**Remote-controlled river-gauging boat**

**Who and why**
- Hydrographers measure river flow by towing instruments from bridges or wading. One person should be able to do it from the bank.

**Product**
- A small remote-controlled survey boat that carries a current profiler and a satellite receiver.
- 120 a year. Mid-priced professional equipment.

**Must carry**
- Profiler: body 51 mm, head 56 mm, 194 mm from under the head to its face, 0.45 kg. Its beams slant up to 25° and need a clear view down.
- Receiver: 111 × 111 × 43 mm, 0.36 kg, central 1/4-20 thread. Its axis within 5 mm of the profiler's.
- A serial lead joins the two.
- The profiler goes in and out without tools.

**Size and mass**
- At most 900 × 500 mm in plan.
- At most 8.5 kg with instruments.

**On the water**
- Two hours at 1 m/s.
- At least 40 N of pull from rest; turns on the spot.
- Works in 150 mm of water, with the profiler's face at least 50 mm under.
- Keeps running among weed, line and silt, mostly in fresh water.
- Radio control to 500 m; the motors stop if the signal is lost.

**Handling**
- Lifted by one hand; the grip takes three times the boat's weight.
- Stands on a flat floor without resting on the profiler.
- Underwater gear takes a 100 N sideways knock.
- Switched and charged without opening the boat.

**Safety**
- Sealed to IP67. Stays afloat when swamped.

**Shop and suppliers**
- A small-boat and instrument maker with plastics, composites, sheet-metal, machining, printing and electronics work in house or nearby, and outside moulders, casters and finishers.

## Design

**What the river asks for**

The profiler sets the layout. It must hang below the boat with nothing in its beams, stand under the receiver and lift out by hand. I budget 6.4 kg and allow for 7.3 kg if the shells come out heavy. Three times that weight on one handle is 7.3 × 9.81 × 3 = 215 N. The other loads are 100 N sideways on the underwater gear and the thrusters' own push.

**One hull with a hole through it**

A catamaran leaves the middle free for the profiler. Within 500 mm of beam and with a 160 mm gap, though, each hull is only 170 mm wide. My electrics tray is 184 mm wide, so it would have to be split under two hatches, or drawn out along one hull that then floats lower. Hanging the instruments off the bow is simpler, but 0.8 kg at 350 mm from the middle gives 2.7 N m of bow-down trim.

I choose one hull, 408 mm wide, with flat wings and a narrow centre keel. An ABS tube of 63 mm, bonded to deck and keel, makes a flooded well of 58 mm bore. The middle of the profiler's face lies 3 mm below the keel. Its rim lies up to 5 mm above, but a 25° beam spreads only 5 × tan 25° = 2.3 mm in that height, within the 3.5 mm gap to the bore.

**Two shells and their seam**

Hand-laid laminate is lighter, but 240 shells a year mean many hours of lay-up. Rotomoulded polyethylene at 4 mm weighs about 4 × 0.95 / (2.5 × 1.07) = 1.4 times as much as my wall and bonds badly. I vacuum-form 2.5 mm ASA, one raised tool a shell, then rout and drill it. Forming asks for draft, so the sides lean 6°.

The rims butt at the seam. Behind them a 20 × 1.5 mm ASA strip, bent hot round a former, laps each shell by 10 mm in methacrylate adhesive. Its ends stop 2 mm apart to allow for shrinkage, under a bonded strap.

Screws need more than 2.5 mm of plastic. Routed 10 mm ABS plates are bonded behind the hatch, handles, clamp, sockets and thrusters, with inserts in blind holes, so a screw cannot open a leak. One handle's 215 N averages 54 N over its four screws, before any prying by the strap.

**The receiver above, the profiler out**

The profiler must rise about 199 mm to come out, and only 145 mm is free between its head and the mast plate. The mast therefore has to move. Two 3 mm 6061 legs pivot beside the clamp and fold 87° forward, until the receiver lies on the deck. Hooks on the legs drop over two thumb screws, which act as stop and lock.

The play is about 0.25 mm over the 25 mm between pivot and lock. At the plate, 189 mm up, that is 0.25 × 189 / 25 = 1.9 mm.

A slit clamp, sintered in PA12, grips the profiler by a cam lever. Holding 0.45 kg at 11 g takes about 50 N. I estimate 300 N in the cam's rod. The cam shuts 8° past its highest point, so the pull keeps it closed.

**Thrust without a shaft seal**

One propeller and a rudder turn a boat only while they push it along. I use two thrusters, 284 mm apart, and steer by their difference. Motors inside the hull would need rotating seals, which silt wears. Mine are flooded outrunners inside the propeller hubs, with coated coils and no gearing.

- **Torque.** 500 rpm a volt means 60 / (2π × 500) = 0.019 N m an ampere: 0.15 N m at 8 A and 0.23 at the controllers' 12 A limit. At 6,400 rpm the back-EMF is 12.8 V, well within the 21.6 V pack.
- **Thrust.** I estimate 25 N each at 0.15 N m, and 38 N for ten seconds at 12 A.
- **Bearings.** Two flanged 4 × 9 × 4 ball bearings with hardened 440C rings take the thrust both ways.
- **Mount.** A design load of 39 N, just over that peak, acts 38 mm below the wing. Over screw rows 35 mm apart that is 39 × 38 / 35 = 42 N a row, or 21 N a screw.

The propellers are 59 mm across in a 61 mm duct. Twisted blades in two hands would need two moulds for 120 of each, so propellers, ducts, motor bases and nose cones are sintered in PA12, axis upright to stay round. Shafts, collars, caps and bearing tubes are turned from 316. Water cools the coils through a screen with 0.3 mm slots, finer than the 0.5 mm lip gap and the 0.6 mm air gap.

**Weed, stones and standing ashore**

Each thruster's nose and duct mouth sit in a cage folded from 2 mm 5052, laser-cut and powder-coated. Its grille slopes at 29°, so weed slides down and under. The two cages and the keel's forefoot are also the boat's feet. On a flat floor that leaves the profiler's face about 3.5 mm clear.

**Electrics, hatch and leads**

The bought pack holds 21.6 V × 9 Ah = 194 Wh. Pack, controllers, radios and two circuit boards sit on one 2 mm aluminium tray, which spreads the controllers' heat. It passes the 202 × 190 mm opening with 3 mm to spare at the tighter sides, and screws to two ribs in the keel.

The hatch is routed acetal on eight M4 screws. It squeezes a 3 mm sponge gasket to 2.1 mm, or by 30%. A membrane vent evens out the pressure when a sun-warmed hull meets cold water.

Motor leads run to sealed sockets in a stern notch, and a 6 mm cable loops from each over the transom. Coaxial leads serve the two stern antennas. The charging socket has two poles and different keyways, so a motor plug cannot enter it. The instruments run on their own cells, and a serial lead with a plug at each end joins them.

**Putting it together and servicing it**

1. Bond well, ribs, backings and foam into the hull, then the seam strip.
2. Fit the deck's backings, bow foam block, button, sockets, vent and antenna jacks while it is open; bond it on.
3. Add fender and handles, then lower in the finished tray.
4. Build and pot the thrusters on the bench; screw them and their cages under the wings.
5. Close the hatch; fit clamp, profiler and mast.

A thruster unplugs and comes off whole once its cage is off. Its duct comes off before the propeller.

**Check against the brief**

- **Plan size:** met; about 790 × 425 mm over fender, cable loops and grips, against 900 × 500.
- **Mass:** to be tested on the scales; I expect 6.4 to 7.3 kg.
- **Two hours at 1 m/s:** to be tested. The pack allows 97 W on average; one shaft at full rating takes 0.15 × 670 = 100 W.
- **40 N pull:** to be tested; the estimate is 50 N.
- **Turning on the spot:** to be tested; the blades give less thrust astern.
- **Receiver over profiler:** to be tested; the axes are in line by design, with about 2 mm of play before the printed clamp's own error.
- **Serial lead:** met; it runs from the receiver's DE-9 socket to the profiler's M12.
- **Profiler without tools:** met; lever, thumb screws and hand-tightened plugs.
- **Clear beams:** met; they leave within 23 mm of the axis and spread about 1 mm by the keel, where the well's radius is 29 mm.
- **150 mm of water, face 50 mm under:** to be tested. I expect 100 mm of draught and the face some 70 mm down.
- **Standing on a flat floor:** to be tested; 3.5 mm clear by design, less what the formed shells and folded cages vary, which must be added up before release. A pebble can touch the profiler.
- **Weed, line and silt:** to be tested.
- **Radio reach and stop on lost signal:** to be tested.
- **Grip at 215 N:** to be tested, once the strap's prying on the screws is worked out. So is the one-hand lift, as the boat hangs on edge from a side grip.
- **100 N knock:** to be tested; I estimate 56 MPa in the cage against a yield of 193. The duct stands out 35 mm behind the cage's sides and must take its own knocks; 100 N through its pad, bracket and screws is still to be calculated.
- **IP67:** to be tested on each boat.
- **Afloat when swamped:** to be tested; five foam blocks hold 3.0 litres, to be set against the flooded boat's weight under water.
- **Switching and charging from outside:** met.
- **Price:** not costed.

Some weak spots stay open. The cage's floor passes 0.5 mm under the duct, so a hard blow from below reaches it; the cage must be made deeper. The bearings need rinsing after brackish water and changing each season, and the buyer has yet to be asked whether that suits. There is no drain plug, so bilge water comes out through the hatch; the hull needs one. I expect only about 55 mm of freeboard at the transom, so the loaded trim needs a proper sum.

design.py (build123d, millimetres) builds the pieces and their assembly, and ends with product, the parts list, where each made piece names the folder of its shop programs. Part 1 of 3:

FILE: design.py
"""River-gauging boat: a twin-thruster hull that carries a current profiler and a satellite receiver.

The bow is at -x, port is -y, and the thruster guards stand on z = 0.
"""
import functools
import math

from build123d import *


# ---- Shells
WALL = 2.5
BOW_X, TRANSOM_X, HALF_BEAM, STERN_R = -9, 704, 204, 13
SHEER_TURNS = (52, 17, 21)  # degrees that the bow, side and quarter arcs turn
SHEER_RADII = (85, 800)  # bow and side arc; the quarter arc closes on the beam
SHOULDER_RADII = (69, 690)  # the same arcs at deck height
SHOULDER_RUN = {"bow": 0.3, "side": 0.7, "stern": 1.38}  # inward for each mm of height
SEAM_Z, SEAM_GAP, KNUCKLE_Z, DECK_Z = 142, 0.2, 154, 203  # the rims butt flush over a line of adhesive, which is not faired over
SIDE_DRAFT, DECK_EDGE_R = 6, 8
FOREDECK_X, FOREDECK_R = 355, 1620  # the foredeck falls in one arc from here
RECESS_Z, RECESS_AFT_X, RECESS_W, RECESS_R, RECESS_DRAFT, RECESS_BLEND = 188, 314, 172, 26, 42, 12
NOTCH_X, NOTCH_Z, NOTCH_W, NOTCH_R, NOTCH_DRAFT, NOTCH_BLEND = 630, 163, 280, 14, 5, 5
PLINTH_Z, PLINTH_MARGIN, PLINTH_DRAFT, PLINTH_BLEND, PLINTH_BOSS_R = 210, 2, 35, 4, 12
WING_Z, CHINE_R = 75, 6
WING_X, WING_SWEEP, WING_RADII = 445, 27, (300, 190)  # the wings' underside sweeps up to the bow in an S
KEEL_Z, KEEL_TOP, KEEL_R, KEEL_BLEND = 34, 137, 20, 10  # centre hull
KEEL_PLAN = (160, 285, 572, 612, 52)  # nose, straight from, straight to, tail, half width
KEEL_RUN = 0.7  # sides and stern, outward for each mm of height
STEM_RUN, STEM_CURVE = 2.7, 0.0127  # the stem starts out that flat and curves up to the wings
FENDER_Z, FENDER_H, FENDER_OUT, FENDER_DROOP = 145, 35, 18, 1.3  # it dips by that angle toward the bow
FENDER_BEVEL, FENDER_PLUG = 35, 20  # each end is cut at that angle, and stopped with sealant for that length

# ---- Bonded structure
PLATE_T, BOND, GLUE_GAP = 10, 0.1, 0.02  # gaps for adhesive, and for retaining compound on turned seats
FRAME_H, FRAME_T, FRAME_BOND = 20, 1.5, 1  # the bond line is that thick at the frame's edges, and twice that at the seam
FRAME_INSET = WALL + FRAME_BOND + FRAME_H / 2 * math.tan(math.radians(SIDE_DRAFT))
FRAME_BUTT, BUTT_STRAP_L = 2, 50  # the gap between the frame's ends takes up the shells' shrinkage; it is filled, and strapped from inside
RING_INSET, RING_BOSS_R = 12, 6.5
INSERT_D, INSERT_L, INSERT_DEPTH = 5, 6, 7.5  # M4 heat-set inserts in blind holes, so that no screw can leak
DOWEL_L, DOWEL_PLAY = 8, 0.3  # a backing's longer inserts stand out through the shell, as its dowels, and end flush outside
M3_CLEAR, M4_CLEAR, M5_CLEAR, M3_SINK = 3.4, 4.5, 5.5, 6.8
RIB_XS, RIB_TOP, RIB_HALF, RIB_SCREW_Y = (385, 565), 94, 72, 46
WELL_D, WELL_WALL, COLLAR_D, KEELSON_W = 63, 2.5, 80, 8
SIDE_FLOAT, SIDE_FLOAT_AT = (100, 76, 100), (492, 136)
END_FLOAT, BOW_FLOAT_X, STERN_FLOAT_X = (70, 140, 50), 179, 615  # with the side floats, enough to keep a swamped boat up

# ---- Hatch
HATCH_X, HATCH_L, HATCH_W, HATCH_T, HATCH_R, HATCH_CHAMFER = 475, 250, 238, 8, 25, 0.5
OPENING_INSET, OPENING_R = 24, 10
GASKET_INSET, GASKET_W, GASKET_T, GROOVE_W, GROOVE_DEPTH = 17, 9, 3, 10, 2.1  # the sponge is squeezed by 30%
POCKET_INSET, POCKET_DEPTH = 28, 4.5
SCREW_INSET, CORNER_SCREW = 7.5, (109, 104)
HATCH_SCREWS = [*((sx * CORNER_SCREW[0], sy * CORNER_SCREW[1]) for sx in (-1, 1) for sy in (-1, 1)),
                *((s * (HATCH_L / 2 - SCREW_INSET), 0) for s in (-1, 1)), *((0, s * (HATCH_W / 2 - SCREW_INSET)) for s in (-1, 1))]

# ---- Deck fittings
HANDLE_X, HANDLE_Y, CAP_OFFSET, CAP_PITCH = 406, 147, 43, 12
CAP_L, CAP_W, CAP_T, WEB_W, WEB_T = 28, 27, 5.5, 23, 1.5
HANDLE_SCREWS = [s * CAP_OFFSET + k * CAP_PITCH / 2 for s in (-1, 1) for k in (-1, 1)]
GRIP_D, GRIP_PATH = 23, ((-72, -39, -1), (-22, -53, -4), (44, -34, 3))  # the soft grip lies over the shoulder
BUTTON_X, BUTTON_Y, BUTTON_HOLE = 582, 143, 19.2
SOCKET_SIDE, SOCKET_T, SOCKET_D, SOCKET_HOLE, SOCKET_PITCH, SOCKET_DEPTH, SOCKET_NOSE = 30, 2.5, 20, 20.5, 23, 16, 11
SOCKET_SCREWS = [(sx * SOCKET_PITCH / 2, sy * SOCKET_PITCH / 2) for sx in (-1, 1) for sy in (-1, 1)]
PLUG_Y, PLUG_Z, PLUG_L, CATCH_Z, CATCH_W, CATCH_DEPTH = 83, 183, 80, 5, 1.5, 0.5
SOCKET_BACKING, M3_INSERT_D, M3_INSERT_DEPTH = (34, 31), 4, 7
SEAL_T, SEAL_ROOM = 1.5, 1.1  # flat rubber under each socket, the button and the vent
KEY_W, KEY_DEPTH, KEY_L = 2.5, 1.5, 8
MOTOR_KEYS, CHARGE_KEYS = (-90,), (-150, -30)  # angles of the keyways: neither plug enters the other's socket
LID_D, LID_H, LID_GRIP_D, TETHER_W, TETHER_T = 26, 7, SOCKET_D - 0.8, 5, 1.6  # a sealing cap stretches over its socket's nose
DUST_CAP_AT = (36, -21)  # from its socket, on the floor of the stern notch
VENT_D, VENT_HOLE, VENT_FLATS, VENT_H, VENT_L = 12, 12.2, 17, 7, 9  # M12 x 1.5, between the stern plugs
JACK_FLATS, JACK_FLANGE_T, JACK_WASHER_T, JACK_NUT_T, JACK_BACKING_D, JACK_BACKING_T = 11, 2.5, 0.6, 2, 19.5, 3
ORING_BORE, ORING_CORD, ORING_GROOVE_D, ORING_GROOVE_DEPTH = 7, 1, 9.6, 0.75  # in each jack's flange, squeezed by 25%
WHIP_X, WHIP_Y, SMA_D, SMA_HOLE, KNUCKLE_H, WHIP_L = 606, 122, 6.35, 6.5, 22, 178
WHIP_POSES = ((-30, 13), (15, 7.5))

# ---- Profiler and clamp
PROFILER_X, PROFILER_D, PROFILER_FACE_Z, HEAD_D, HEAD_Z, HEAD_H = 260, 51, 31, 56, 225, 20
DATA_PLUG_AT, COAX_PLUG_AT, COAX_NUT_H, COAX_H = (-6, 13), (-16, -8), 8, 27
CLAMP_FRONT, CLAMP_AFT, CLAMP_W, CLAMP_H, CLAMP_BORE, SLIT = -42, 36, 82, 31, 51.3, 4
NECK_D, NECK_TOP = 55, HEAD_Z - RECESS_Z  # the profiler's head sits on the clamp's neck, which keeps its face off the ground
CLAMP_SCREWS = [(26, -30), (26, 30), (-6, 36)]  # the forward screw holds the fixed jaw down
CLAMP_SEAT = 22  # height of the screws' counterbores
EAR_X, EAR_HALF = -55, 16
SEAT_D, SEAT_BORE, SEAT_T = 15, 5.2, 2
CAM_R, CAM_THROW, CAM_PAST, LEVER_T, PIN_D, LEVER_SLOT = 8, 1.5, 8, 12, 8, 5.6  # the cam shuts 8 degrees past centre
LEVER_OPEN = 134
LEVER_ARM, LEVER_W, LEVER_SHUT = ((-4, 0), (-28, -2.45), (-55, 2)), 5, -40
CAM_REACH = CAM_R + CAM_THROW * math.cos(math.radians(CAM_PAST))
FORK_END, FORK_R = (0, 15), 18  # the fork for the rod is the path of a slitting cutter
NUT_D, NUT_L, ROD_L, ROD_PAST, PIN_RUN_D = 18, 9, 55, 2.5, PIN_D - 0.06  # the rod is locked in the pin, and ends that far past its axis

# ---- Mast
PIVOT_X, PIVOT_Z, MAST_TOP, MAST_FOLD = 245, 201, 390, 87.4
LEG_W, LEG_T, LEG_R, LEG_GAP, LEG_FLANGE = 23, 3, 7.5, 1, 33
LEG_Y = CLAMP_W / 2 + LEG_GAP
LOCK_X, HOOK_R, HOOK_W = 25, 10.5, 4.8
LOCK_SHOULDER_D, LOCK_SEAT_D, LOCK_SEAT_DEPTH, LOCK_FREE = 9, 9.3, 1, 720  # the screw's shoulder lies in the hook until it is undone two turns
LEG_SCREWS = [(s * 7, 25) for s in (-1, 1)]
PLATE_AFT, PLATE_TAIL_X, TAIL_W, TAIL_L, TAIL_DROP, TAIL_HOLE, TAIL_HOLE_AT, TAIL_R = 36, 47, 20, 26, 6, 8, 16, 6
RECEIVER_SIDE, RECEIVER_H, BAND_Z, BAND_H = 111, 43, 32, 5
FOOT_D, FOOT_H = 46, 4  # boss round the receiver's thread
D_PLUG_AT, D_SHELL = (-34, 21, FOOT_H), (8.4, 17, 6)
FILTER_AT, LABEL_AT, LABEL_WAY = (199, -4, 295), (194, 24, 304), (-0.78, -0.1, -0.62)
LEAD_D, FILTER, SPLICE_D, SPLICE_RUN = 3.5, (36, 16, 17), 5.5, (22, 48)  # the lead's sleeved splice lies that far aft of the filter's middle

# ---- Thrusters: x is aft from the duct's mouth
THRUSTER_X, THRUSTER_Y, THRUSTER_Z = 682, 142, 37
DUCT_R, DUCT_BORE_R, DUCT_L, DUCT_TAIL_R, PAD_Z = 34.5, 30.5, 46, 32.5, 35
PRINT_FIT, RUN_GAP = 0.15, 1  # a side, where a printed piece slips on; and wherever it turns past another
CABLE_D, CLIP_X, GLAND_D, GLAND_R = 6, 24, 11, 27
CLIP_R = GLAND_R + 3 * CABLE_D
PAD_SCREWS = [(x, y) for x in (16, 32) for y in (-9, 9)]
HUB_R, WEB_L, ARM_X, ARM_TIP_R, ARM_TIP_W, ARM_SEAT_R = 16.5, 20, 6, 31.5, 8, 34.3
POD_R, POD_SCREW_ANGLES, LEAD_ANGLE, LEAD_X = 10, (135, 315), 45, -14  # angles from the top, toward port
POT_R, POT_W, POT_FLOOR, POT_BORE, JACKET_R = 10.5, 6, 2, 8, 16  # the resin's pocket; the cable's jacket ends in it at that radius
PHASE_D, PHASE_SLEEVE_BORE, PHASE_SLEEVE_D = 2, 1.5, 3.5  # drawn at its free size: stretched on its lead and squeezed in its hole, it dams the resin
CABLE_SLEEVE_BORE, CABLE_SLEEVE_D, CABLE_SLEEVE_L = 5.5, 8.5, 3  # likewise, round the cable in the gland's mouth
PHASE_ANGLES = [LEAD_ANGLE + 40 * k for k in (-1, 0, 1)]  # a 1.3 mm2 lead to each of three neighbouring coils
NOSE_SEAT_X, NOSE_WAIST_X, NOSE_TIP_X = -31, -22, -42
PILOT_D, PILOT_L, FLANGE_D, FLANGE_T, BOSS_D, STATOR_BORE, STATOR_X, TUBE_END = 12, WEB_L + 2, 26, 4, 13, 11, 8, 24
BEARING_OD, BEARING_W, BEARING_FLANGE, BEARING_FLANGE_T, INNER_RING_D = 9, 4, 10.3, 1, 5.6  # flanged ball bearing SF684; its hardened races take the thrust
LAND_D, LAND_L = 5.5, 0.5  # cap and collar bear on the inner rings alone
STATOR_D, STACK_L, AIR_GAP = 22, 14, 0.6
SHAFT_D, SHAFT_RUN_D, SHAFT_PRESS_D, SHAFT_FRONT, SHAFT_HEAD_D, SHAFT_HEAD_T = 4, 3.99, 4.02, -29, 4.8, 1
ROTOR_D, ROTOR_BORE, ROTOR_X, CAP_X, CAP_SHOULDER_X, CAP_END, CAP_SCREW_R = 28, 26, 6, 27, 29.5, 32, 8
CAP_HUB_X, CAP_HUB_D = TUBE_END + BEARING_FLANGE_T, 8
FLUSH_D, FLUSH_R, FLUSH_ANGLES = 4.5, 9.5, (60, 120, 240, 300)  # water runs in through screen, hub and cap, along the coils and out at the lip
SCREEN_D, SCREEN_T, SCREEN_SLOT, SCREEN_SLOT_L, SCREEN_PITCH, SCREEN_SLOTS = 26, 0.3, 0.3, 4, 1.1, 4  # its slots are finer than the lip and the air gap
SHAFT_STEP_X = CAP_HUB_X + LAND_L
SHAFT_COLLAR_D, SHAFT_COLLAR_L = 10, 5
SHAFT_COLLAR_X = -PILOT_L - BEARING_FLANGE_T - LAND_L - SHAFT_COLLAR_L
PROP_R, PROP_PITCH, PROP_FRONT, PROP_X, PROP_END, BLADES = DUCT_BORE_R - RUN_GAP, 32, 3, 22, 35, 3
BLADE_SECTIONS = ((HUB_R - 3, 12, 2.2, 0.8), (20, 14.5, 1.6, 0.5), (26, 16, 1.2, 0.3), (PROP_R + 0.5, 16, 1, 0.2))  # radius, chord, thickness and camber
FOIL_CREST, FOIL_TAIL = 0.4, 0.4  # the share of the chord at which a blade is thickest, and the thickness of its trailing edge
LIP_R, LIP_END, LIP_GAP = 15.4, 6, 0.5  # recess in the hub, in which the base's lip lies; astern, what comes in here passes the air gap, and goes out again going ahead
BRACKET_T, BRACKET_W, BRACKET_FRONT, BRACKET_AFT, BRACKET_SLOT_X = 3, 53, -70, 39, -38
BRACKET_SCREW_XS = (-62, -27)
BRACKET_SCREWS = [(x, y) for x in BRACKET_SCREW_XS for y in (-21, 21)]

# ---- Guards: x as on the boat, y from the thruster's axis
GUARD_T, GUARD_R, GUARD_W, GUARD_FLANGE = 2, 2, 94, 19
GUARD_TOE_X, GUARD_AFT_X, GUARD_TAIL_X, GUARD_RAKE, RAMP_W = 619, 693, 716, 29, 84
GUARD_SLOT_ZS, GUARD_SLOT_W, GUARD_SLOT_LAND, GUARD_SLOT_R, GUARD_TAIL_R = (15, 30, 45, 60), 9, 8, 4, 8
GUARD_TAB_X, GUARD_SCREW_XS, GUARD_SCREW_Y, GUARD_HOLE = 466, (474, 560, 655), 33.5, 4.8  # the first pair holds the grille's tab
GRILLE_SLOTS = [(s * y, w) for y, w in ((6.5, 6), (19.5, 6), (GUARD_SCREW_Y, 8)) for s in (-1, 1)]  # y and width; the screws go in through the outer pair
GUARD_SCREWS = [(x, s * GUARD_SCREW_Y) for x in GUARD_SCREW_XS for s in (-1, 1)]
BACKING_BAR = 12

# ---- Tray and electrics
TRAY_L, TRAY_W, TRAY_T, TRAY_LAND, TRAY_SLOT_L = 194, 184, 2, 13, 6.5
TRAY_TOP = RIB_TOP + TRAY_T
BATTERY_X, BATTERY, PAD_T = 435, (74, 130, 46), 3
STRAP_Y, STRAP_W, STRAP_T = 35, 20, 1.5
CHOCK_WALL, CHOCK_ARM, CHOCK_RELIEF = 5, 15, 3.5
BOARD_X, BOARD_L, BOARD_T, BOARD_R, BOARD_INSET, STANDOFF_L, CLINCH_D = 519, 78, 1.6, 2, 4, 8, 4.2
POWER_Y, POWER_W, CONTROL_Y, CONTROL_W = -25, 58, 31, 44
BOARD_Z = RIB_TOP + STANDOFF_L
POWER_PLUGS = {"battery": (-31, 0), "port": (32, -13), "starboard": (32, 13), "button": (-22, -23), "charge": (-24, 22), "link": (2, 23.5)}
CONTROL_PLUGS = {"link": (2, -16), "port": (32, -6), "starboard": (32, 6), "receiver": (-31, -8), "radio": (-31, 7)}
ESC_X, ESC_Y, ESC, ESC_PITCH, ESC_LUG_T = 520, 73, (54, 28, 14), 64, 2
MOTOR_PLUG, MOTOR_PLUG_X, MOTOR_PLUG_SUNK = (14.5, 5.6, 14), 17, 6
RADIO_X, RADIO_Y, RADIO = 430, 81, (46, 21, 12)

LOW = (Align.CENTER, Align.CENTER, Align.MIN)
HIGH = (Align.CENTER, Align.CENTER, Align.MAX)
sin, cos, tan = (lambda a, f=f: f(math.radians(a)) for f in (math.sin, math.cos, math.tan))


def at(point, way=(0, 0, 1), across=None):
    """A place whose z axis points that way."""
    return Plane(origin=point, z_dir=way, x_dir=across).location


def about_axis(x, radius, angle):
    """A point of a thruster, at an angle from the top toward port."""
    return x, -radius * sin(angle), radius * cos(angle)


def board_holes(width):
    return [(sx * (BOARD_L / 2 - BOARD_INSET), sy * (width / 2 - BOARD_INSET)) for sx in (-1, 1) for sy in (-1, 1)]


def turned(*profile):
    """A solid of revolution about x, from (x, radius) points."""
    with BuildPart() as solid:
        with BuildSketch():
            Polygon(*profile, align=None)
        revolve(axis=Axis.X)
    return solid.part


def upright(*profile):
    """A solid of revolution about z, from (radius, z) points."""
    with BuildPart() as solid:
        with BuildSketch(Plane.XZ):
            Polygon(*profile, align=None)
        revolve(axis=Axis.Z)
    return solid.part


# ================================================================ Hull lines
def slant(run, wall):
    """How far a face with that run moves sideways when it is offset by wall."""
    return wall * math.hypot(1, run)


def plan_arcs(z, nose, radii, half_beam):
    """Five tangent arcs, from the starboard quarter round the bow to the port quarter."""
    heading, x, y, points = 90, nose, 0, []
    for k, turn in enumerate(SHEER_TURNS):
        radius = radii[k] if k < 2 else (half_beam - y) / (1 - cos(turn))
        for _ in range(2):
            after = heading - turn / 2
            x, y, heading = x + radius * (sin(heading) - sin(after)), y + radius * (cos(after) - cos(heading)), after
            points.append((x, y))
    run = [*((x, y, z) for x, y in points[:0:-1]), (nose, 0, z), *((x, -y, z) for x, y in points[1:])]
    return [Edge.make_three_point_arc(*run[k:k + 3]) for k in range(0, len(run) - 2, 2)]


def plan(z, nose, radii, half_beam, aft, corner):
    """A closed waterline with a square stern."""
    arcs, bulge = plan_arcs(z, nose, radii, half_beam), corner * (1 - cos(45))
    port, starboard = ([(aft - corner, s * half_beam, z), (aft - bulge, s * (half_beam - bulge), z), (aft, s * (half_beam - corner), z)] for s in (-1, 1))
    return Wire([*arcs, Edge.make_line(arcs[-1] @ 1, port[0]), Edge.make_three_point_arc(*port), Edge.make_line(port[2], starboard[2]),
                 Edge.make_three_point_arc(*starboard[::-1]), Edge.make_line(starboard[0], arcs[0] @ 0)])


def sheer(z, inset):
    """The seam's outline, drawn in by inset."""
    return plan(z, BOW_X + inset, [r - inset for r in SHEER_RADII], HALF_BEAM - inset, TRANSOM_X - inset, max(STERN_R - inset, 4))


def shoulder(z, wall):
    """The leaning shoulder's outline at height z."""
    rise, base = z - KNUCKLE_Z, (KNUCKLE_Z - SEAM_Z) * tan(SIDE_DRAFT)
    bow, side, stern = (base + run * rise + slant(run, wall) for run in SHOULDER_RUN.values())
    radii = [low + (high - low) * rise / (DECK_Z - KNUCKLE_Z) - base - slant(SHOULDER_RUN["bow"], wall) for low, high in zip(SHEER_RADII, SHOULDER_RADII)]
    return plan(z, BOW_X + bow, radii, HALF_BEAM - side, TRANSOM_X - stern, STERN_R - base - wall)


def keel_line(z, wall):
    """A waterline of the centre hull: straight sides between an elliptic bow and stern."""
    nose, fore, aft, tail, half = KEEL_PLAN
    rise = z - KEEL_Z
    bow, side = (STEM_RUN - STEM_CURVE * rise) * rise - slant(STEM_RUN - 2 * STEM_CURVE * rise, wall), KEEL_RUN * rise - slant(KEEL_RUN, wall)
    with BuildLine(Plane.XY.offset(z)) as line:
        EllipticalCenterArc((fore, 0), fore - nose + bow, half + side, start_angle=90, arc_size=180)
        Line((fore, -half - side), (aft, -half - side))
        EllipticalCenterArc((aft, 0), tail - aft + side, half + side, start_angle=270, arc_size=180)
        Line((aft, half + side), (fore, half + side))
    return line.wire()


def pad(x0, x1, width, radius, z0, z1, draft, grow):
    """A drafted block with round corners, of those sizes at z0 and grown all round; a positive draft widens it upward."""
    with BuildPart() as block:
        for z in (z0 - max(grow, 0), z1 + min(grow, 0)):
            out = slant(tan(draft), grow) + tan(draft) * (z - z0)
            with BuildSketch(Plane.XY.offset(z)), Locations(((x0 + x1) / 2, 0)):
                RectangleRounded(x1 - x0 + 2 * out, width + 2 * out, radius + out)
        loft(ruled=True)
    return block.solid()


def creases(solid):
    """The edges at which two faces meet at an angle, but for those on the seam."""
    faces = {}
    for face in solid.faces():
        for edge in face.edges():
            faces.setdefault(edge, []).append(face)
    return [e for e, f in faces.items()
            if len(f) == 2 and abs((e @ 0.5).Z - SEAM_Z) > 1.1 and f[0].normal_at(e @ 0.5).get_angle(f[1].normal_at(e @ 0.5)) > 4]


@functools.cache
def deck_form(wall=0):
    """The solid deck; with wall, the room under it."""
    top = DECK_Z - wall
    with BuildPart() as form:
        add(Solid.make_loft([sheer(z, (z - SEAM_Z) * tan(SIDE_DRAFT) + wall) for z in (SEAM_Z - bool(wall), PLINTH_Z)], ruled=True))
        add(Solid.make_loft([shoulder(z, wall) for z in (SEAM_Z - 3, PLINTH_Z + 1)], ruled=True), mode=Mode.INTERSECT)
        with BuildSketch(Plane.XZ):
            with BuildLine():
                reach = FOREDECK_X - BOW_X + 20
                tip = (FOREDECK_X - reach, DECK_Z - FOREDECK_R + math.sqrt((FOREDECK_R - wall) ** 2 - reach ** 2))
                TangentArc((FOREDECK_X, top), tip, tangent=(-1, 0))
                Polyline(tip, (tip[0], 0), (TRANSOM_X + 20, 0), (TRANSOM_X + 20, top), (FOREDECK_X, top))
            make_face()
        extrude(amount=HALF_BEAM + 20, both=True, mode=Mode.INTERSECT)
        fillet(creases(form.part), DECK_EDGE_R - wall)
        # foredeck recess, which runs out toward the bow
        recess = pad(BOW_X - 60, RECESS_AFT_X, RECESS_W, RECESS_R, RECESS_Z, PLINTH_Z, RECESS_DRAFT, wall)
        add(recess.fillet(RECESS_BLEND + wall, recess.edges().group_by(Axis.Z)[0]), mode=Mode.SUBTRACT)
        fillet(creases(form.part), RECESS_BLEND - wall)
        # stern notch for the thruster plugs
        notch = pad(NOTCH_X, TRANSOM_X + 60, NOTCH_W, NOTCH_R, NOTCH_Z, PLINTH_Z, NOTCH_DRAFT, wall)
        add(notch.fillet(NOTCH_BLEND + wall, notch.edges().group_by(Axis.Z)[0]), mode=Mode.SUBTRACT)
        fillet(creases(form.part), NOTCH_BLEND - wall)
        # raised rim under the hatch
        foot = DECK_Z - 2 * WALL
        spread = PLINTH_MARGIN + (PLINTH_Z - foot) * tan(PLINTH_DRAFT)
        rim = pad(HATCH_X - HATCH_L / 2 - spread, HATCH_X + HATCH_L / 2 + spread, HATCH_W + 2 * spread, HATCH_R + spread, foot, PLINTH_Z, -PLINTH_DRAFT, -wall)
        add(rim.fillet(PLINTH_BLEND - wall, rim.edges().group_by(Axis.Z)[-1]))
        fillet(creases(form.part), PLINTH_BLEND + wall)
        # the rim swells round each hatch screw
        crown = PLINTH_BOSS_R + wall * tan(PLINTH_DRAFT) - slant(tan(PLINTH_DRAFT), wall)
        boss = Solid.make_cone(crown + (PLINTH_Z - foot) * tan(PLINTH_DRAFT), crown, PLINTH_Z - foot, Plane.XY.offset(foot - wall))
        with Locations(*[(HATCH_X + x, y) for x, y in HATCH_SCREWS]):
            add(boss.fillet(PLINTH_BLEND - wall, boss.edges().group_by(Axis.Z)[-1]))
    return form.part


@functools.cache
def hull_form(wall=0):
    """The solid lower hull; with wall, the room in it."""
    floor, low, high = WING_Z + wall, WING_RADII[0] - wall, WING_RADII[1] + wall
    middle, fore = ((WING_X - r * sin(WING_SWEEP), floor + r * (1 - cos(WING_SWEEP))) for r in (low, low + high))
    with BuildPart() as form:
        add(Solid.make_loft([sheer(z, (SEAM_Z - z) * tan(SIDE_DRAFT) + wall) for z in (WING_Z - 5, SEAM_Z + bool(wall))], ruled=True))
        with BuildSketch(Plane.XZ):
            with BuildLine():
                TangentArc((WING_X, floor), middle, tangent=(-1, 0))
                TangentArc(fore, middle, tangent=(1, 0))
                Polyline(fore, (BOW_X - 20, fore[1]), (BOW_X - 20, DECK_Z), (TRANSOM_X + 20, DECK_Z), (TRANSOM_X + 20, floor), (WING_X, floor))
            make_face()
        extrude(amount=HALF_BEAM + 20, both=True, mode=Mode.INTERSECT)
        fillet(creases(form.part), CHINE_R - wall)
        keel = Solid.make_loft([keel_line(KEEL_Z + wall + (KEEL_TOP - KEEL_Z - wall) * k / 7, wall) for k in range(8)])
        add(keel.fillet(KEEL_R - wall, keel.edges().group_by(Axis.Z)[0]))
        fillet(creases(form.part), KEEL_BLEND + wall)
    return form.part


def hatch_outline(inset):
    """The hatch's outline, drawn in by inset."""
    with BuildSketch() as outline:
        RectangleRounded(HATCH_L - 2 * inset, HATCH_W - 2 * inset, max(HATCH_R - inset, OPENING_R + OPENING_INSET - inset if inset > OPENING_R else 0))
    return outline.sketch


PLUG_WAY = (cos(NOTCH_DRAFT), 0, sin(NOTCH_DRAFT))
CHARGE_PORT = at((BUTTON_X, BUTTON_Y, DECK_Z), across=(1, 0, 0))
VENT_PORT = at((NOTCH_X - (PLUG_Z - NOTCH_Z) * tan(NOTCH_DRAFT), 0, PLUG_Z), PLUG_WAY, (0, 1, 0))
PLUG_PORTS = [Pos(0, s * PLUG_Y) * VENT_PORT for s in (-1, 1)]
SOCKETS = [*PLUG_PORTS, CHARGE_PORT]
STERN_SCREWS = [*GUARD_SCREWS, *((THRUSTER_X + x, y) for x, y in BRACKET_SCREWS)]


def deck_holes():
    """Place on the outer face and diameter of each drilled hole in the deck."""
    return [*((Pos(HATCH_X + x, y, PLINTH_Z), INSERT_D + DOWEL_PLAY) for x, y in HATCH_SCREWS),
            *((Pos(HANDLE_X + x, s * HANDLE_Y, DECK_Z), INSERT_D + DOWEL_PLAY) for x in HANDLE_SCREWS for s in (-1, 1)),
            *((Pos(PROFILER_X + x, y, RECESS_Z), INSERT_D + DOWEL_PLAY) for x, y in CLAMP_SCREWS),
            *((Pos(WHIP_X, s * WHIP_Y, DECK_Z), SMA_HOLE) for s in (-1, 1)),
            *((socket * Pos(x, y), M3_INSERT_D + DOWEL_PLAY) for socket in SOCKETS for x, y in SOCKET_SCREWS),
            *((socket, SOCKET_HOLE) for socket in SOCKETS), (VENT_PORT, VENT_HOLE)]


def make_deck():
    with BuildPart() as deck:
        add(deck_form())
        add(deck_form(WALL), mode=Mode.SUBTRACT)
        split(bisect_by=Plane.XY.offset(SEAM_Z + SEAM_GAP / 2))
        with BuildSketch(Plane.XY.offset(PLINTH_Z)), Locations((HATCH_X, 0)):
            add(hatch_outline(OPENING_INSET))
        extrude(amount=2 * WALL, both=True, mode=Mode.SUBTRACT)
        cut_outs = [(Pos(PROFILER_X, 0, RECESS_Z), WELL_D + 2 * BOND), (Pos(BUTTON_X, -BUTTON_Y, DECK_Z), BUTTON_HOLE), *deck_holes()]
        add([place * Solid.make_cylinder(d / 2, 3 * WALL, Plane.XY.offset(-2 * WALL)) for place, d in cut_outs], mode=Mode.SUBTRACT)
    return deck.part


def make_hull():
    with BuildPart() as hull:
        add(hull_form())
        add(hull_form(WALL), mode=Mode.SUBTRACT)
        split(bisect_by=Plane.XY.offset(SEAM_Z - SEAM_GAP / 2), keep=Keep.BOTTOM)
        with Locations((PROFILER_X, 0, KEEL_Z)):
            Cylinder(WELL_D / 2 + BOND, 4 * WALL, mode=Mode.SUBTRACT)
        with Locations(*[(x, s * THRUSTER_Y + y, WING_Z) for x, y in STERN_SCREWS for s in (-1, 1)]):
            Cylinder((INSERT_D + DOWEL_PLAY) / 2, 4 * WALL, mode=Mode.SUBTRACT)
    return hull.part


# ================================================================ Bonded structure
def frame_butt():
    """The gap between the sheer frame's ends, in the middle of the transom."""
    return Pos(TRANSOM_X - FRAME_INSET - FRAME_T / 2, 0) * Box(FRAME_T, FRAME_BUTT, FRAME_H, mode=Mode.PRIVATE)


def make_sheer_frame():
    """Flat strip, bent hot round a former: it stands behind the seam, laps both shells, and guides the deck onto the hull's rim."""
    with BuildPart() as frame:
        with BuildSketch():
            add(Face(sheer(0, FRAME_INSET), [sheer(0, FRAME_INSET + FRAME_T)]))
        extrude(amount=FRAME_H / 2, both=True)
        add(frame_butt(), mode=Mode.SUBTRACT)
    return frame.part


def make_butt_strap():
    """Laps both ends of the sheer frame, and closes it to a ring."""
    with BuildPart() as strap:
        with BuildSketch():
            RectangleRounded(BUTT_STRAP_L, FRAME_H, 2)
        extrude(amount=FRAME_T)
    return strap.part


def make_seam_adhesive():
    """One unbroken ring between the frame and both shells, which also fills the frame's butt; spacer beads in it keep the bond line."""
    wet = FRAME_H / 2 - 2  # it ends in a fillet at each edge of the frame
    half = [(-WALL - wet * tan(SIDE_DRAFT), wet), (-FRAME_INSET, FRAME_H / 2)]
    with BuildPart() as bead:
        with BuildSketch(Plane.XZ), Locations((TRANSOM_X, 0)):
            Polygon((-WALL, 0), *half, *((x, -z) for x, z in half[::-1]), align=None)
        sweep(path=sheer(0, 0))
        add(frame_butt())
    return bead.part


def backing(outline, inserts, d=INSERT_D, depth=INSERT_DEPTH):
    """A plate with blind insert holes in its top, which is bonded to a shell."""
    with BuildPart() as plate:
        extrude(outline, amount=PLATE_T, dir=(0, 0, 1))
        with Locations(*[(x, y, PLATE_T) for x, y in inserts]):
            Cylinder(d / 2, depth, align=HIGH, mode=Mode.SUBTRACT)
    return plate.part


def make_hatch_ring():
    """Backs the gasket, with a lobe for each insert."""
    with BuildSketch() as outline:
        add(hatch_outline(RING_INSET))
        with Locations(*HATCH_SCREWS):
            Circle(RING_BOSS_R)
        fillet([v for v in outline.vertices() if any(abs(math.dist((v.X, v.Y), p) - RING_BOSS_R) < 0.01 for p in HATCH_SCREWS)
                and hatch_outline(RING_INSET).wire().distance_to(v) < 0.01], 5)
        add(hatch_outline(OPENING_INSET), mode=Mode.SUBTRACT)
    return backing(outline.sketch, HATCH_SCREWS)


def make_socket_backing():
    with BuildSketch() as outline:
        RectangleRounded(*SOCKET_BACKING, 3)
        Circle(SOCKET_HOLE / 2, mode=Mode.SUBTRACT)
    return backing(outline.sketch, SOCKET_SCREWS, M3_INSERT_D, M3_INSERT_DEPTH)


def make_jack_backing():
    """Holds an antenna jack's hexagon against turning."""
    with BuildPart() as plate:
        with BuildSketch():
            Circle(JACK_BACKING_D / 2)
            RegularPolygon(JACK_FLATS / 2 + BOND, 6, major_radius=False, mode=Mode.SUBTRACT)
        extrude(amount=JACK_BACKING_T)
    return plate.part


def make_handle_backing():
    with BuildSketch() as outline:
        RectangleRounded(2 * CAP_OFFSET + CAP_L - 2, CAP_W - 3, 5)
    return backing(outline.sketch, [(x, 0) for x in HANDLE_SCREWS])


def make_clamp_backing():
    with BuildSketch() as outline:
        RectangleRounded(COLLAR_D + 6, COLLAR_D + 6, 12)
        Circle(WELL_D / 2 + BOND, mode=Mode.SUBTRACT)
    return backing(outline.sketch, CLAMP_SCREWS)


def make_thruster_backing():
    """A ladder under all the screws of a guard and its thruster: x as on the boat, y from the thruster's axis."""
    rungs = (GUARD_SCREW_XS[0], *(THRUSTER_X + x for x in BRACKET_SCREW_XS))
    with BuildSketch() as outline:
        with Locations(((rungs[0] + rungs[-1]) / 2, 0)):
            RectangleRounded(rungs[-1] - rungs[0] + BACKING_BAR, 2 * GUARD_SCREW_Y + BACKING_BAR, BACKING_BAR / 2)
        for fore, aft in zip(rungs, rungs[1:]):
            with Locations(((fore + aft) / 2, 0)):
                RectangleRounded(aft - fore - BACKING_BAR, 2 * GUARD_SCREW_Y - BACKING_BAR, 8, mode=Mode.SUBTRACT)
    return backing(outline.sketch, STERN_SCREWS)


def make_well_collar():
    """Its tail is the stop of the forward rib."""
    with BuildPart() as collar:
        with BuildSketch() as outline:
            Circle(COLLAR_D / 2)
            Rectangle(RIB_XS[0] - PLATE_T / 2 - PROFILER_X, KEELSON_W, align=(Align.MIN, Align.CENTER))
            fillet(outline.vertices().filter_by_position(Axis.X, 0, COLLAR_D / 2), 8)
            Circle(WELL_D / 2 + BOND, mode=Mode.SUBTRACT)
        extrude(amount=PLATE_T)
    return collar.part


KEELSON_L = RIB_XS[1] - RIB_XS[0] - PLATE_T


def make_keelson():
    """Spaces the two ribs, and stiffens the keel between them."""
    with BuildPart() as bar:
        Box(PLATE_T, KEELSON_W, KEELSON_L, align=LOW)
    return bar.part


def make_well_tube():
    with BuildPart() as tube:
        Cylinder(WELL_D / 2, RECESS_Z - KEEL_Z, align=LOW)
        Cylinder(WELL_D / 2 - WELL_WALL, RECESS_Z - KEEL_Z, align=LOW, mode=Mode.SUBTRACT)
    return tube.part


def make_rib():
    """Stands in the keel with a limber hole at each bilge; drawn flat, with y up."""
    floor, run = KEEL_Z + WALL, KEEL_RUN
    side = lambda z: KEEL_PLAN[4] + run * (z - KEEL_Z) - slant(run, WALL) - BOND
    bilge, knee = floor + 10, floor + 10 + (RIB_HALF - side(floor + 10)) / run
    half = [(side(floor) - 11, floor), (side(floor) - 7, bilge), (side(bilge), bilge), (RIB_HALF, knee), (RIB_HALF, RIB_TOP)]
    with BuildPart() as rib:
        with BuildSketch() as outline:
            Polygon(*half, *((-x, y) for x, y in half[::-1]), align=None)
            fillet([v for v in outline.vertices() if math.dist((abs(v.X), v.Y), half[1]) < 0.01], 4)
            with Locations((0, (floor + RIB_TOP) / 2)):
                SlotOverall(RIB_HALF + 16, 30, mode=Mode.SUBTRACT)
        extrude(amount=PLATE_T)
        with Locations(*[at((s * RIB_SCREW_Y, RIB_TOP, PLATE_T / 2), (0, 1, 0)) for s in (-1, 1)]):
            Cylinder(INSERT_D / 2, INSERT_DEPTH + 1.5, align=HIGH, mode=Mode.SUBTRACT)
    return rib.part


def make_side_float():
    with BuildPart() as block:
        Box(*SIDE_FLOAT, align=LOW)
    return block.part


def make_end_float():
    with BuildPart() as block:
        Box(*END_FLOAT, align=LOW)
    return block.part


# ================================================================ Hatch, fender, handles
def make_hatch():
    with BuildPart() as hatch:
        extrude(hatch_outline(0), amount=HATCH_T)
        chamfer(hatch.edges().group_by(Axis.Z)[-1], HATCH_CHAMFER)
        extrude(hatch_outline(GASKET_INSET - GROOVE_W / 2) - hatch_outline(GASKET_INSET + GROOVE_W / 2), amount=GROOVE_DEPTH, mode=Mode.SUBTRACT)
        extrude(hatch_outline(POCKET_INSET), amount=POCKET_DEPTH, mode=Mode.SUBTRACT)
        with Locations(*HATCH_SCREWS):
            Cylinder(M4_CLEAR / 2, HATCH_T, align=LOW, mode=Mode.SUBTRACT)
    return hatch.part


def make_gasket():
    with BuildPart() as gasket:
        extrude(hatch_outline(GASKET_INSET - GASKET_W / 2) - hatch_outline(GASKET_INSET + GASKET_W / 2), amount=GASKET_T)
    return gasket.part


def make_fender():
    """Hollow D profile, as it lies round the bow over the seam."""
    path = Wire(plan_arcs(0, BOW_X, SHEER_RADII, HALF_BEAM)[1:4])
    hollow, top, foot = path.trim(FENDER_PLUG / path.length, 1 - FENDER_PLUG / path.length), FENDER_Z + FENDER_H / 2, FENDER_Z - FENDER_H / 2
    section = lambda line: Plane(origin=line @ 0, x_dir=((line % 0).Y, -(line % 0).X, 0), z_dir=-(line % 0))
    with BuildPart() as fender:
        with BuildSketch(section(path)):
            with BuildLine():
                Polyline((2, foot), (-2.7, foot), (-0.9, foot + 6), (0, SEAM_Z), (-1.2, KNUCKLE_Z), (-3.9, top), (1, top))
                ThreePointArc((1, top), (FENDER_OUT, FENDER_Z - 1), (2, foot))
            make_face()
        sweep(path=path)
        with BuildSketch(section(hollow)), Locations((FENDER_OUT / 2 - 0.5, FENDER_Z)):
            Ellipse(FENDER_OUT / 2 - 2.5, FENDER_H / 2 - 5)
        sweep(path=hollow, mode=Mode.SUBTRACT)
        for end, s in ((0, 1), (1, -1)):
            with Locations(at(path @ end + (0, 0, FENDER_Z), (path % end).rotate(Axis.Z, s * FENDER_BEVEL) * -s, (0, 0, 1))):
                Box(2 * FENDER_H, 2 * FENDER_H, FENDER_H, align=LOW, mode=Mode.SUBTRACT)
        add(fender.part.rotate(Axis(path @ 0 + (0, 0, FENDER_Z), (0, 1, 0)), -FENDER_DROOP), mode=Mode.REPLACE)
    return fender.part


def webbing(s, end, into):
    """One end of a handle's strap: flat under its cap, then up, over and into the grip."""
    edge = s * (CAP_OFFSET + CAP_L / 2)
    with BuildPart() as web:
        for origin, across, way, width, thick in (((edge, 0, WEB_T / 2), (0, 1, 0), (s, 0, 0), WEB_W, WEB_T),
                                                  ((edge + s * 7, -1, 4), (0, 1, 0), (s, 0, 0.5), WEB_W, 2),
                                                  ((edge + s * 13 - 3, -12, 9), (s * 0.7, 0.7, -0.3), (s * 0.6, -0.75, 0.1), WEB_W, 4),
                                                  ((edge + s * 11 - 9, -25, 6), (s, -0.1, -0.6), (-s * 0.3, -1, -0.3), WEB_W - 3, 8),
                                                  (end + into * 3, (s * 0.3, -0.5, -0.8), into, GRIP_D - 6, GRIP_D - 11)):
            way = Vector(way).normalized()
            with BuildSketch(Plane(origin=origin, x_dir=Vector(across) - way * way.dot(Vector(across)), z_dir=way)):
                Rectangle(width, thick)
        loft(ruled=True)
        with Locations((edge, 0, 0)):
            Box(CAP_L - 2, WEB_W, WEB_T, align=(Align.MAX if s > 0 else Align.MIN, Align.CENTER, Align.MIN))
        with Locations(*[(x, 0) for x in HANDLE_SCREWS]):
            Cylinder(M4_CLEAR / 2, WEB_T, align=LOW, mode=Mode.SUBTRACT)
    return web.part


def make_handle():
    """Kayak carry handle: a ribbed rubber grip on webbing, whose ends lie under the caps."""
    arc = Edge.make_three_point_arc(*GRIP_PATH)
    with BuildPart() as handle:
        with BuildSketch(Plane(origin=arc @ 0, z_dir=arc % 0)):
            Circle(GRIP_D / 2)
        sweep(path=arc)
        for t in (0.24 + 0.074 * k for k in range(8)):
            with BuildSketch(Plane(origin=arc @ t, x_dir=(arc @ t) - arc.arc_center, z_dir=arc % t)):
                Circle(GRIP_D / 2 + 1)
                with Locations((-4, 0)):
                    Circle(GRIP_D / 2 + 0.6, mode=Mode.SUBTRACT)
            extrude(amount=2.2, both=True, mode=Mode.SUBTRACT)
        panel, centre = arc.trim(0.2, 0.8), arc.arc_center
        with BuildSketch(Plane(origin=panel @ 0, x_dir=(panel @ 0) - centre, z_dir=panel % 0)), PolarLocations(GRIP_D / 2, 2, 100, 320):
            Circle(0.7)
        sweep(path=panel, mode=Mode.SUBTRACT)  # seams along the ribbed panel
        add(webbing(-1, arc @ 0, arc % 0))
        add(webbing(1, arc @ 1, -(arc % 1)))
    return handle.part


def make_handle_cap():
    """The webbing leaves at +x."""
    with BuildPart() as cap:
        with BuildSketch() as outline:
            Rectangle(CAP_L, CAP_W)
            fillet(outline.vertices().group_by(Axis.X)[0], 9)
        extrude(amount=CAP_T)
        chamfer(cap.edges().group_by(Axis.Z)[-1], 0.8)
        with BuildSketch(Plane.XY.offset(CAP_T)):
            offset(outline.sketch, -2, mode=Mode.ADD)
        extrude(amount=-0.4, mode=Mode.SUBTRACT)  # sunk panel
        Box(CAP_L, CAP_W, WEB_T, align=LOW, mode=Mode.SUBTRACT)
        for s in (-1, 1):
            with Locations((s * CAP_PITCH / 2, 0, CAP_T)):
                CounterBoreHole(M4_CLEAR / 2, 4.2, 1)
    return cap.part


# ================================================================ Deck fittings
def make_button():
    with BuildPart() as button:
        add(upright((0, -30), (8.5, -30), (8.5, -16), (9.5, -16), (9.5, 0), (11, 0), (11, 1.2), (10.2, 2), (7.4, 2), (7.4, 1), (7.2, 1), (7.2, 2.3), (0, 2.3)))
        with Locations(*[(x, 0, -30) for x in (-4.75, 0, 4.75)]):
            Box(0.5, 2.8, 7, align=HIGH)
    return button.part


def panel_nut(flats, bore, height):
    with BuildPart() as nut:
        with BuildSketch():
            RegularPolygon(flats / 2, 6, major_radius=False)
            Circle(bore / 2, mode=Mode.SUBTRACT)
        extrude(amount=height)
    return nut.part


def socket_flange():
    with BuildSketch() as flange:
        RectangleRounded(SOCKET_SIDE, SOCKET_SIDE, 3.5)
        with Locations(*SOCKET_SCREWS):
            Circle(M3_CLEAR / 2, mode=Mode.SUBTRACT)
    return flange.sketch


def flange_socket(poles, keys):
    """Sealed socket with a square flange, and keyways and the latch's groove in its nose."""
    with BuildPart() as socket:
        extrude(socket_flange(), amount=SOCKET_T)
        with Locations((0, 0, -SOCKET_DEPTH)):
            Cylinder(SOCKET_D / 2, SOCKET_DEPTH + SOCKET_NOSE, align=LOW)
        add(sleeve(SOCKET_D - 2 * CATCH_DEPTH, SOCKET_D, CATCH_Z, CATCH_Z + CATCH_W), mode=Mode.SUBTRACT)
        with Locations((0, 0, SOCKET_NOSE)), PolarLocations(4.5, poles, 90):
            Hole(1.3, 7)
        with Locations(*[Rot(0, 0, a) * Pos(SOCKET_D / 2, 0, SOCKET_NOSE) for a in keys]):
            Box(2 * KEY_DEPTH, KEY_W, KEY_L, align=HIGH, mode=Mode.SUBTRACT)
    return socket.part


def make_socket():
    return flange_socket(3, MOTOR_KEYS)


def make_charging_socket():
    return flange_socket(2, CHARGE_KEYS)


def make_socket_seal():
    with BuildPart() as seal:
        extrude(socket_flange(), amount=-SEAL_T)
        Cylinder(SOCKET_D / 2, SEAL_T, align=HIGH, mode=Mode.SUBTRACT)
    return seal.part


def make_plug():
    with BuildPart() as plug:
        add(upright((SOCKET_D / 2, SOCKET_T), (12.5, SOCKET_T), (12.5, 6), (14, 7), (14, 37), (13.4, 37.5), (14, 38), (14, 40), (13, 48), (12, 58), (10, 58), (10, 60), (0, 60), (0, SOCKET_NOSE), (SOCKET_D / 2, SOCKET_NOSE)))
        add(upright((SOCKET_D / 2, CATCH_Z), (SOCKET_D / 2, CATCH_Z + CATCH_W), (SOCKET_D / 2 - CATCH_DEPTH, CATCH_Z + CATCH_W)))
        with Locations(*[Rot(0, 0, a) * Pos(SOCKET_D / 2, 0, SOCKET_NOSE) for a in MOTOR_KEYS]):
            Box(2 * KEY_DEPTH - 0.4, KEY_W - 0.3, KEY_L - 0.5, align=HIGH)  # key
        with BuildSketch(Plane.XY.offset(60)) as gland:
            RegularPolygon(11.5, 6, major_radius=False)
            fillet(gland.vertices(), 3)
        extrude(amount=12)
        add(upright((0, 72), (11, 72), (9.5, 77), (5.5, PLUG_L), (0, PLUG_L)))
        with Locations((0, 0, 24)), PolarLocations(14, 10):
            Box(1.6, 2.4, 20, mode=Mode.SUBTRACT)  # grip flutes
    return plug.part


def make_plug_latch():
    with BuildPart() as latch:
        with BuildSketch(Plane.YZ):
            Polygon((14, 8), (17.5, 8), (17.5, 18), (22, 30), (22, 40), (20, 40), (19, 31), (14, 24), align=None)
        extrude(amount=5, both=True)
        with Locations(at((0, 20, 35), (0, 1, 0))):
            Cylinder(5.5, 2.4, align=LOW)  # thumb pad
        with Locations(at((0, 22.4, 35), (0, 1, 0))):
            Cylinder(3.8, 0.8, align=HIGH, mode=Mode.SUBTRACT)
    return latch.part


def sealing_cap():
    """Its mouth lies on z = 0."""
    r, grip = LID_D / 2, LID_GRIP_D / 2
    return upright((grip, 0), (r, 0), (r, LID_H - 1), (r - 1, LID_H), (0, LID_H), (0, LID_H - 3), (grip, LID_H - 3))


def make_port_cap():
    with BuildPart() as cap:
        with Locations((0, 0, SOCKET_NOSE + 3 - LID_H)):
            add(sealing_cap())
        with BuildLine(Plane.XZ) as tether:
            Polyline((12, 11), (21, 11))
            ThreePointArc((21, 11), (25.5, 6.5), (21, 2))
            Line((21, 2), (SOCKET_SIDE / 2, 2))
        with BuildSketch(Plane(origin=(12, 0, 11), x_dir=(0, 1, 0), z_dir=(1, 0, 0))):
            Rectangle(TETHER_W, TETHER_T)
        sweep(path=tether.line)
    return cap.part


def make_dust_cap():
    """Shuts a stern socket while its plug is out; it hangs on a cord from the socket's flange."""
    return sealing_cap()

def make_vent():
    """Membrane vent; the air leaves under its cap, between the flats."""
    with BuildPart() as vent:
        with BuildSketch():
            RegularPolygon(VENT_FLATS / 2, 6, major_radius=False)
        extrude(amount=VENT_H - 3)
        add(upright((0, -VENT_L), (VENT_D / 2 - 0.8, -VENT_L), (VENT_D / 2, 0.8 - VENT_L), (VENT_D / 2, VENT_H - 2), (VENT_FLATS / 2, VENT_H - 2), (VENT_FLATS / 2 - 1, VENT_H), (0, VENT_H)))
        with Locations((0, 0, 2)):
            Cylinder(3.5, VENT_L + 2, align=HIGH, mode=Mode.SUBTRACT)
    return vent.part


def make_sma_jack():
    """SMA bulkhead jack, 1/4-36; its hexagon bears on the inside of the deck, and seals there with an O-ring."""
    with BuildPart() as jack:
        with BuildSketch():
            RegularPolygon(JACK_FLATS / 2, 6, major_radius=False)
        extrude(amount=-JACK_FLANGE_T)
        add(sleeve(ORING_BORE, ORING_GROOVE_D, -ORING_GROOVE_DEPTH, 0), mode=Mode.SUBTRACT)
        Cylinder(SMA_D / 2, 11, align=LOW)
        Cylinder(2.2, 10, align=HIGH)
    return jack.part


def make_jack_seal():
    with BuildPart() as ring:
        Torus((ORING_BORE + ORING_CORD) / 2, ORING_CORD / 2)
    return ring.part


def make_whip_base():
    with BuildPart() as base:
        add(upright((SMA_D / 2, 0), (5, 0), (5.5, 0.5), (5.5, 9), (5, 9.5), (5, 14), (5.6, 14.5), (5.6, 16), (5, 16.5), (5, KNUCKLE_H), (0, KNUCKLE_H), (0, 7), (SMA_D / 2, 7)))
        with Locations((0, 0, KNUCKLE_H)):
            Sphere(5)
            Cylinder(1.6, 11, rotation=(90, 0, 0))  # heads of the knuckle's rivet
            Box(12, 4, 11, mode=Mode.SUBTRACT)
    return base.part


def make_whip():
    """Its tongue lies in the base's fork, on the y axis."""
    with BuildPart() as whip:
        add(upright((0, 5.5), (5.5, 5.5), (5.5, 13), (6.2, 13.5), (6.2, 70), (5.6, 94), (5.1, 94.5), (5.5, 95), (3.6, 125), (3, WHIP_L - 8), (3.4, WHIP_L - 7), (3.4, WHIP_L - 1.5), (2, WHIP_L), (0, WHIP_L)))
        with BuildSketch(Plane.XZ):
            Circle(4.5)
            Rectangle(9, 6, align=(Align.CENTER, Align.MIN))
        extrude(amount=2, both=True)
    return whip.part


# ================================================================ Profiler and clamp
def make_profiler():
    """Five-beam current profiler, with the sockets of its data lead and its antenna on the head."""
    top, r = HEAD_Z + HEAD_H, PROFILER_D / 2
    with BuildPart() as profiler:
        add(upright((0, PROFILER_FACE_Z), (9, PROFILER_FACE_Z), (r - 1, PROFILER_FACE_Z + 6), (r, PROFILER_FACE_Z + 8), (r, HEAD_Z), (HEAD_D / 2, HEAD_Z),
                    (HEAD_D / 2, HEAD_Z + 3), (HEAD_D / 2 - 0.5, HEAD_Z + 3.5), (HEAD_D / 2, HEAD_Z + 4),  # seam of the cap
                    (HEAD_D / 2, top - 1.5), (HEAD_D / 2 - 1.5, top), (r - 2, top), (r - 2, top - 1), (0, top - 1)))
        with Locations((0, 0, PROFILER_FACE_Z)):
            Cylinder(6.5, 1, mode=Mode.SUBTRACT)  # depth beam
        with Locations((0, 0, PROFILER_FACE_Z + 3)), PolarLocations(16.5, 4, 45):
            Cylinder(6.5, 2, rotation=(0, -22, 0), mode=Mode.SUBTRACT)  # slanted beams
        with Locations((*DATA_PLUG_AT, top - 1)):
            Cylinder(6, 6, align=LOW)
        with Locations((*COAX_PLUG_AT, top - 1)):
            Cylinder(SMA_D / 2, 3, align=LOW)
    return profiler.part


def make_data_plug():
    with BuildPart() as plug:
        add(upright((6, 0), (7.5, 0), (7.5, 9), (6.5, 10), (7.5, 11), (7.5, 28), (6, 32), (3, 36), (0, 36), (0, 5), (6, 5)))
        with Locations((0, 0, 20)), PolarLocations(7.5, 10):
            Box(1, 1.4, 14, mode=Mode.SUBTRACT)
    return plug.part


def make_coax_plug():
    """Straight SMA plug: coupling nut and crimp ferrule."""
    with BuildPart() as plug:
        add(panel_nut(8, SMA_D, 3))
        with BuildSketch(Plane.XY.offset(3)):
            RegularPolygon(4, 6, major_radius=False)
        extrude(amount=COAX_NUT_H - 3)
        with Locations((0, 0, COAX_NUT_H)):
            Cylinder(2.6, 8, align=LOW)
    return plug.part


def make_coax_boot():
    foot = COAX_NUT_H + 2
    return upright((2.6, foot), (3.3, foot), (3.3, foot + 8), (2.1, COAX_H), (0, COAX_H), (0, COAX_NUT_H + 8), (2.6, COAX_NUT_H + 8))


def make_clamp():
    """Slit collar round the profiler, screwed down at three places; the port jaw is free to close, and the profiler's head sits on the neck."""
    with BuildPart() as ears:
        with BuildSketch(Plane.XZ), Locations((EAR_X / 2 + CLAMP_FRONT / 2 + 4, CLAMP_H / 2)):
            SlotCenterToCenter(CLAMP_FRONT - EAR_X + 8, CLAMP_H - 3)
        extrude(amount=EAR_HALF, both=True)
        fillet(ears.faces().filter_by(Axis.Y).edges(), 3)
    with BuildPart() as clamp:
        with BuildSketch() as outline:
            with Locations(((CLAMP_FRONT + CLAMP_AFT) / 2, 0)):
                Rectangle(CLAMP_AFT - CLAMP_FRONT, CLAMP_W)
            fillet(outline.vertices().group_by(Axis.X)[0], 12)
            fillet(outline.vertices().group_by(Axis.X)[-1], 3)
        extrude(amount=CLAMP_H)
        fillet(clamp.edges().group_by(Axis.Z)[-1], 1)
        add(ears.part)
        Cylinder(NECK_D / 2, NECK_TOP, align=LOW)
        with Locations((0, 0, NECK_TOP)):
            CounterSinkHole(CLAMP_BORE / 2, CLAMP_BORE / 2 + 0.5, counter_sink_angle=90)  # drawn at its free size; the knurled nut takes up 1.8 more, so that the shut cam grips
        with Locations(*[(x, y, CLAMP_H) for x, y in CLAMP_SCREWS]):
            CounterBoreHole(M4_CLEAR / 2, 3.75, CLAMP_H - CLAMP_SEAT)
        Box(-2 * EAR_X, SLIT, NECK_TOP, align=(Align.MAX, Align.CENTER, Align.MIN), mode=Mode.SUBTRACT)
        with Locations(at((EAR_X, 0, CLAMP_H / 2), (0, 1, 0))):
            Cylinder(M5_CLEAR / 2, 2 * EAR_HALF, mode=Mode.SUBTRACT)
        for s in (-1, 1):
            with Locations(at((PIVOT_X - PROFILER_X, s * CLAMP_W / 2, PIVOT_Z - RECESS_Z), (0, s, 0))):
                Cylinder(3, 10, align=HIGH, mode=Mode.SUBTRACT)  # M5 insert of the mast's pivot
            with Locations(at((PIVOT_X + LOCK_X - PROFILER_X, s * LEG_Y, PIVOT_Z - RECESS_Z), (0, s, 0))):
                Cylinder(6, 2 * LEG_GAP, align=HIGH)  # pad that the hook is clamped on
                Cylinder(INSERT_D / 2, 10, align=HIGH, mode=Mode.SUBTRACT)
    return clamp.part


CAM_ANGLE = 90 - LEVER_SHUT - CAM_PAST  # the lever shuts clockwise from above, so its lobe crosses the rod's line and the pull holds it on its stop
CAM_CENTRE = (CAM_THROW * cos(CAM_ANGLE), CAM_THROW * sin(CAM_ANGLE))


def lever_outline():
    with BuildSketch() as outline:
        with Locations(CAM_CENTRE):
            Circle(CAM_R)
        SlotArc(Edge.make_three_point_arc(*LEVER_ARM), LEVER_W)
        fillet([v for v in outline.vertices() if abs(math.dist((v.X, v.Y), CAM_CENTRE) - CAM_R) < 0.01 and v.X < -CAM_R / 2 and v.Y < CAM_R / 2], 3.5)
    return outline.sketch


def make_cam_lever():
    with BuildPart() as lever:
        extrude(lever_outline(), amount=LEVER_T / 2, both=True)
        Cylinder(PIN_D / 2, LEVER_T, mode=Mode.SUBTRACT)
        with BuildSketch():
            SlotCenterPoint((FORK_END[0] + FORK_R, FORK_END[1]), FORK_END, 2 * FORK_R)
        extrude(amount=LEVER_SLOT / 2, both=True, mode=Mode.SUBTRACT)
    return lever.part


def make_barrel_pin():
    with BuildPart() as pin:
        Cylinder(PIN_RUN_D / 2, LEVER_T)
        chamfer(pin.edges().filter_by(GeomType.CIRCLE), 0.5)
        Cylinder(2.5, PIN_D, rotation=(90, 0, 0), mode=Mode.SUBTRACT)  # M5
    return pin.part


def make_cam_seat():
    with BuildPart() as seat:
        Cylinder(SEAT_D / 2, SEAT_T, align=LOW)
        Cylinder(SEAT_BORE / 2, SEAT_T, align=LOW, mode=Mode.SUBTRACT)
    return seat.part


def make_clamp_nut():
    """Turned by the fingers with the lever open, it sets the grip; its nylon insert keeps the setting."""
    with BuildPart() as nut:
        r = NUT_D / 2
        add(upright((2.5, 0), (r - 2, 0), (r, 1.5), (r, NUT_L - 2), (r - 3, NUT_L), (2.5, NUT_L)))
        with Locations((0, 0, NUT_L / 2)), PolarLocations(r, 24):
            Box(0.8, 0.8, NUT_L, rotation=(0, 0, 45), mode=Mode.SUBTRACT)
    return nut.part


# ================================================================ Mast
LEG_H = MAST_TOP - PIVOT_Z
LEG_STRAIGHT = LEG_H - LEG_R - LEG_T


def leg_outline(top):
    """A leg up to that height above its pivot, with the hook that drops over the lock screw."""
    r, tip = LEG_W / 2, LOCK_X + HOOK_R
    with BuildSketch() as outline:
        with BuildLine():
            Polyline((r, HOOK_R), (r, top), (-r, top), (-r, 0))
            TangentArc((-r, 0), (0, -r), tangent=(0, -1))
            Polyline((0, -r), (tip, -HOOK_R / 2), (tip, HOOK_R), (r, HOOK_R))
        make_face()
        fillet(outline.vertices().filter_by_position(Axis.Y, 1, HOOK_R + 1).sort_by(Axis.X)[0], 4)
        fillet(outline.vertices().group_by(Axis.X)[-1].sort_by(Axis.Y)[-1], HOOK_R - 1)
        fillet(outline.vertices().group_by(Axis.X)[-1].sort_by(Axis.Y)[0], 3)
        SlotArc(Edge.make_three_point_arc(*[(LOCK_X * cos(a), -LOCK_X * sin(a)) for a in (0.8, 20, 40)]), HOOK_W, mode=Mode.SUBTRACT)
        Circle(2.6, mode=Mode.SUBTRACT)
    return outline.sketch


def make_port_leg():
    """Its inner face lies on y = 0, its pivot at the origin."""
    with BuildPart() as leg:
        with BuildSketch(Plane.XZ):
            add(leg_outline(LEG_STRAIGHT))
        extrude(amount=LEG_T)
        with BuildSketch(Plane.YZ), Locations((LEG_R, LEG_STRAIGHT)):
            Circle(LEG_R + LEG_T)
            Circle(LEG_R, mode=Mode.SUBTRACT)
            Rectangle(LEG_W, LEG_W, align=(Align.MAX, Align.MIN), mode=Mode.INTERSECT)
            with Locations((0, LEG_R)):
                Rectangle(LEG_FLANGE - LEG_R - LEG_T, LEG_T, align=(Align.MIN, Align.MIN))
        extrude(amount=LEG_W / 2, both=True)
        with Locations(*[(x, LEG_Y - y, LEG_H) for x, y in LEG_SCREWS]):
            Hole(1.5, LEG_T)  # M3
        with Locations(at((LOCK_X, -LEG_T, 0), (0, -1, 0))):
            Hole(LOCK_SEAT_D / 2, LOCK_SEAT_DEPTH)  # seat of the lock screw's shoulder
    return leg.part


def make_starboard_leg():
    with BuildPart() as leg:
        add(mirror(make_port_leg(), Plane.XZ, mode=Mode.PRIVATE))
    return leg.part


PLATE_FRONT, PLATE_HALF = PIVOT_X - PROFILER_X - LEG_W / 2, LEG_Y - LEG_R
PLATE_SCREWS = [(PIVOT_X - PROFILER_X + x, s * y) for x, y in LEG_SCREWS for s in (-1, 1)]
TAIL = Pos(PLATE_TAIL_X, 0, -LEG_R) * Rot(0, TAIL_DROP, 0) * Pos(0, 0, LEG_R)  # underside of the tail, where its bend ends


def plate_outline(end):
    """The mast plate up to that x, about the receiver's axis."""
    half = [(PLATE_FRONT, PLATE_HALF), (12, PLATE_HALF), (PLATE_AFT, TAIL_W / 2), (end, TAIL_W / 2)]
    with BuildSketch() as outline:
        Polygon(*((x, -y) for x, y in half), *half[::-1], align=None)
        fillet(outline.vertices().filter_by_position(Axis.X, PLATE_FRONT - 1, PLATE_AFT + 1), 4)
        Circle(3.3, mode=Mode.SUBTRACT)  # 1/4-20 screw of the receiver
    return outline.sketch
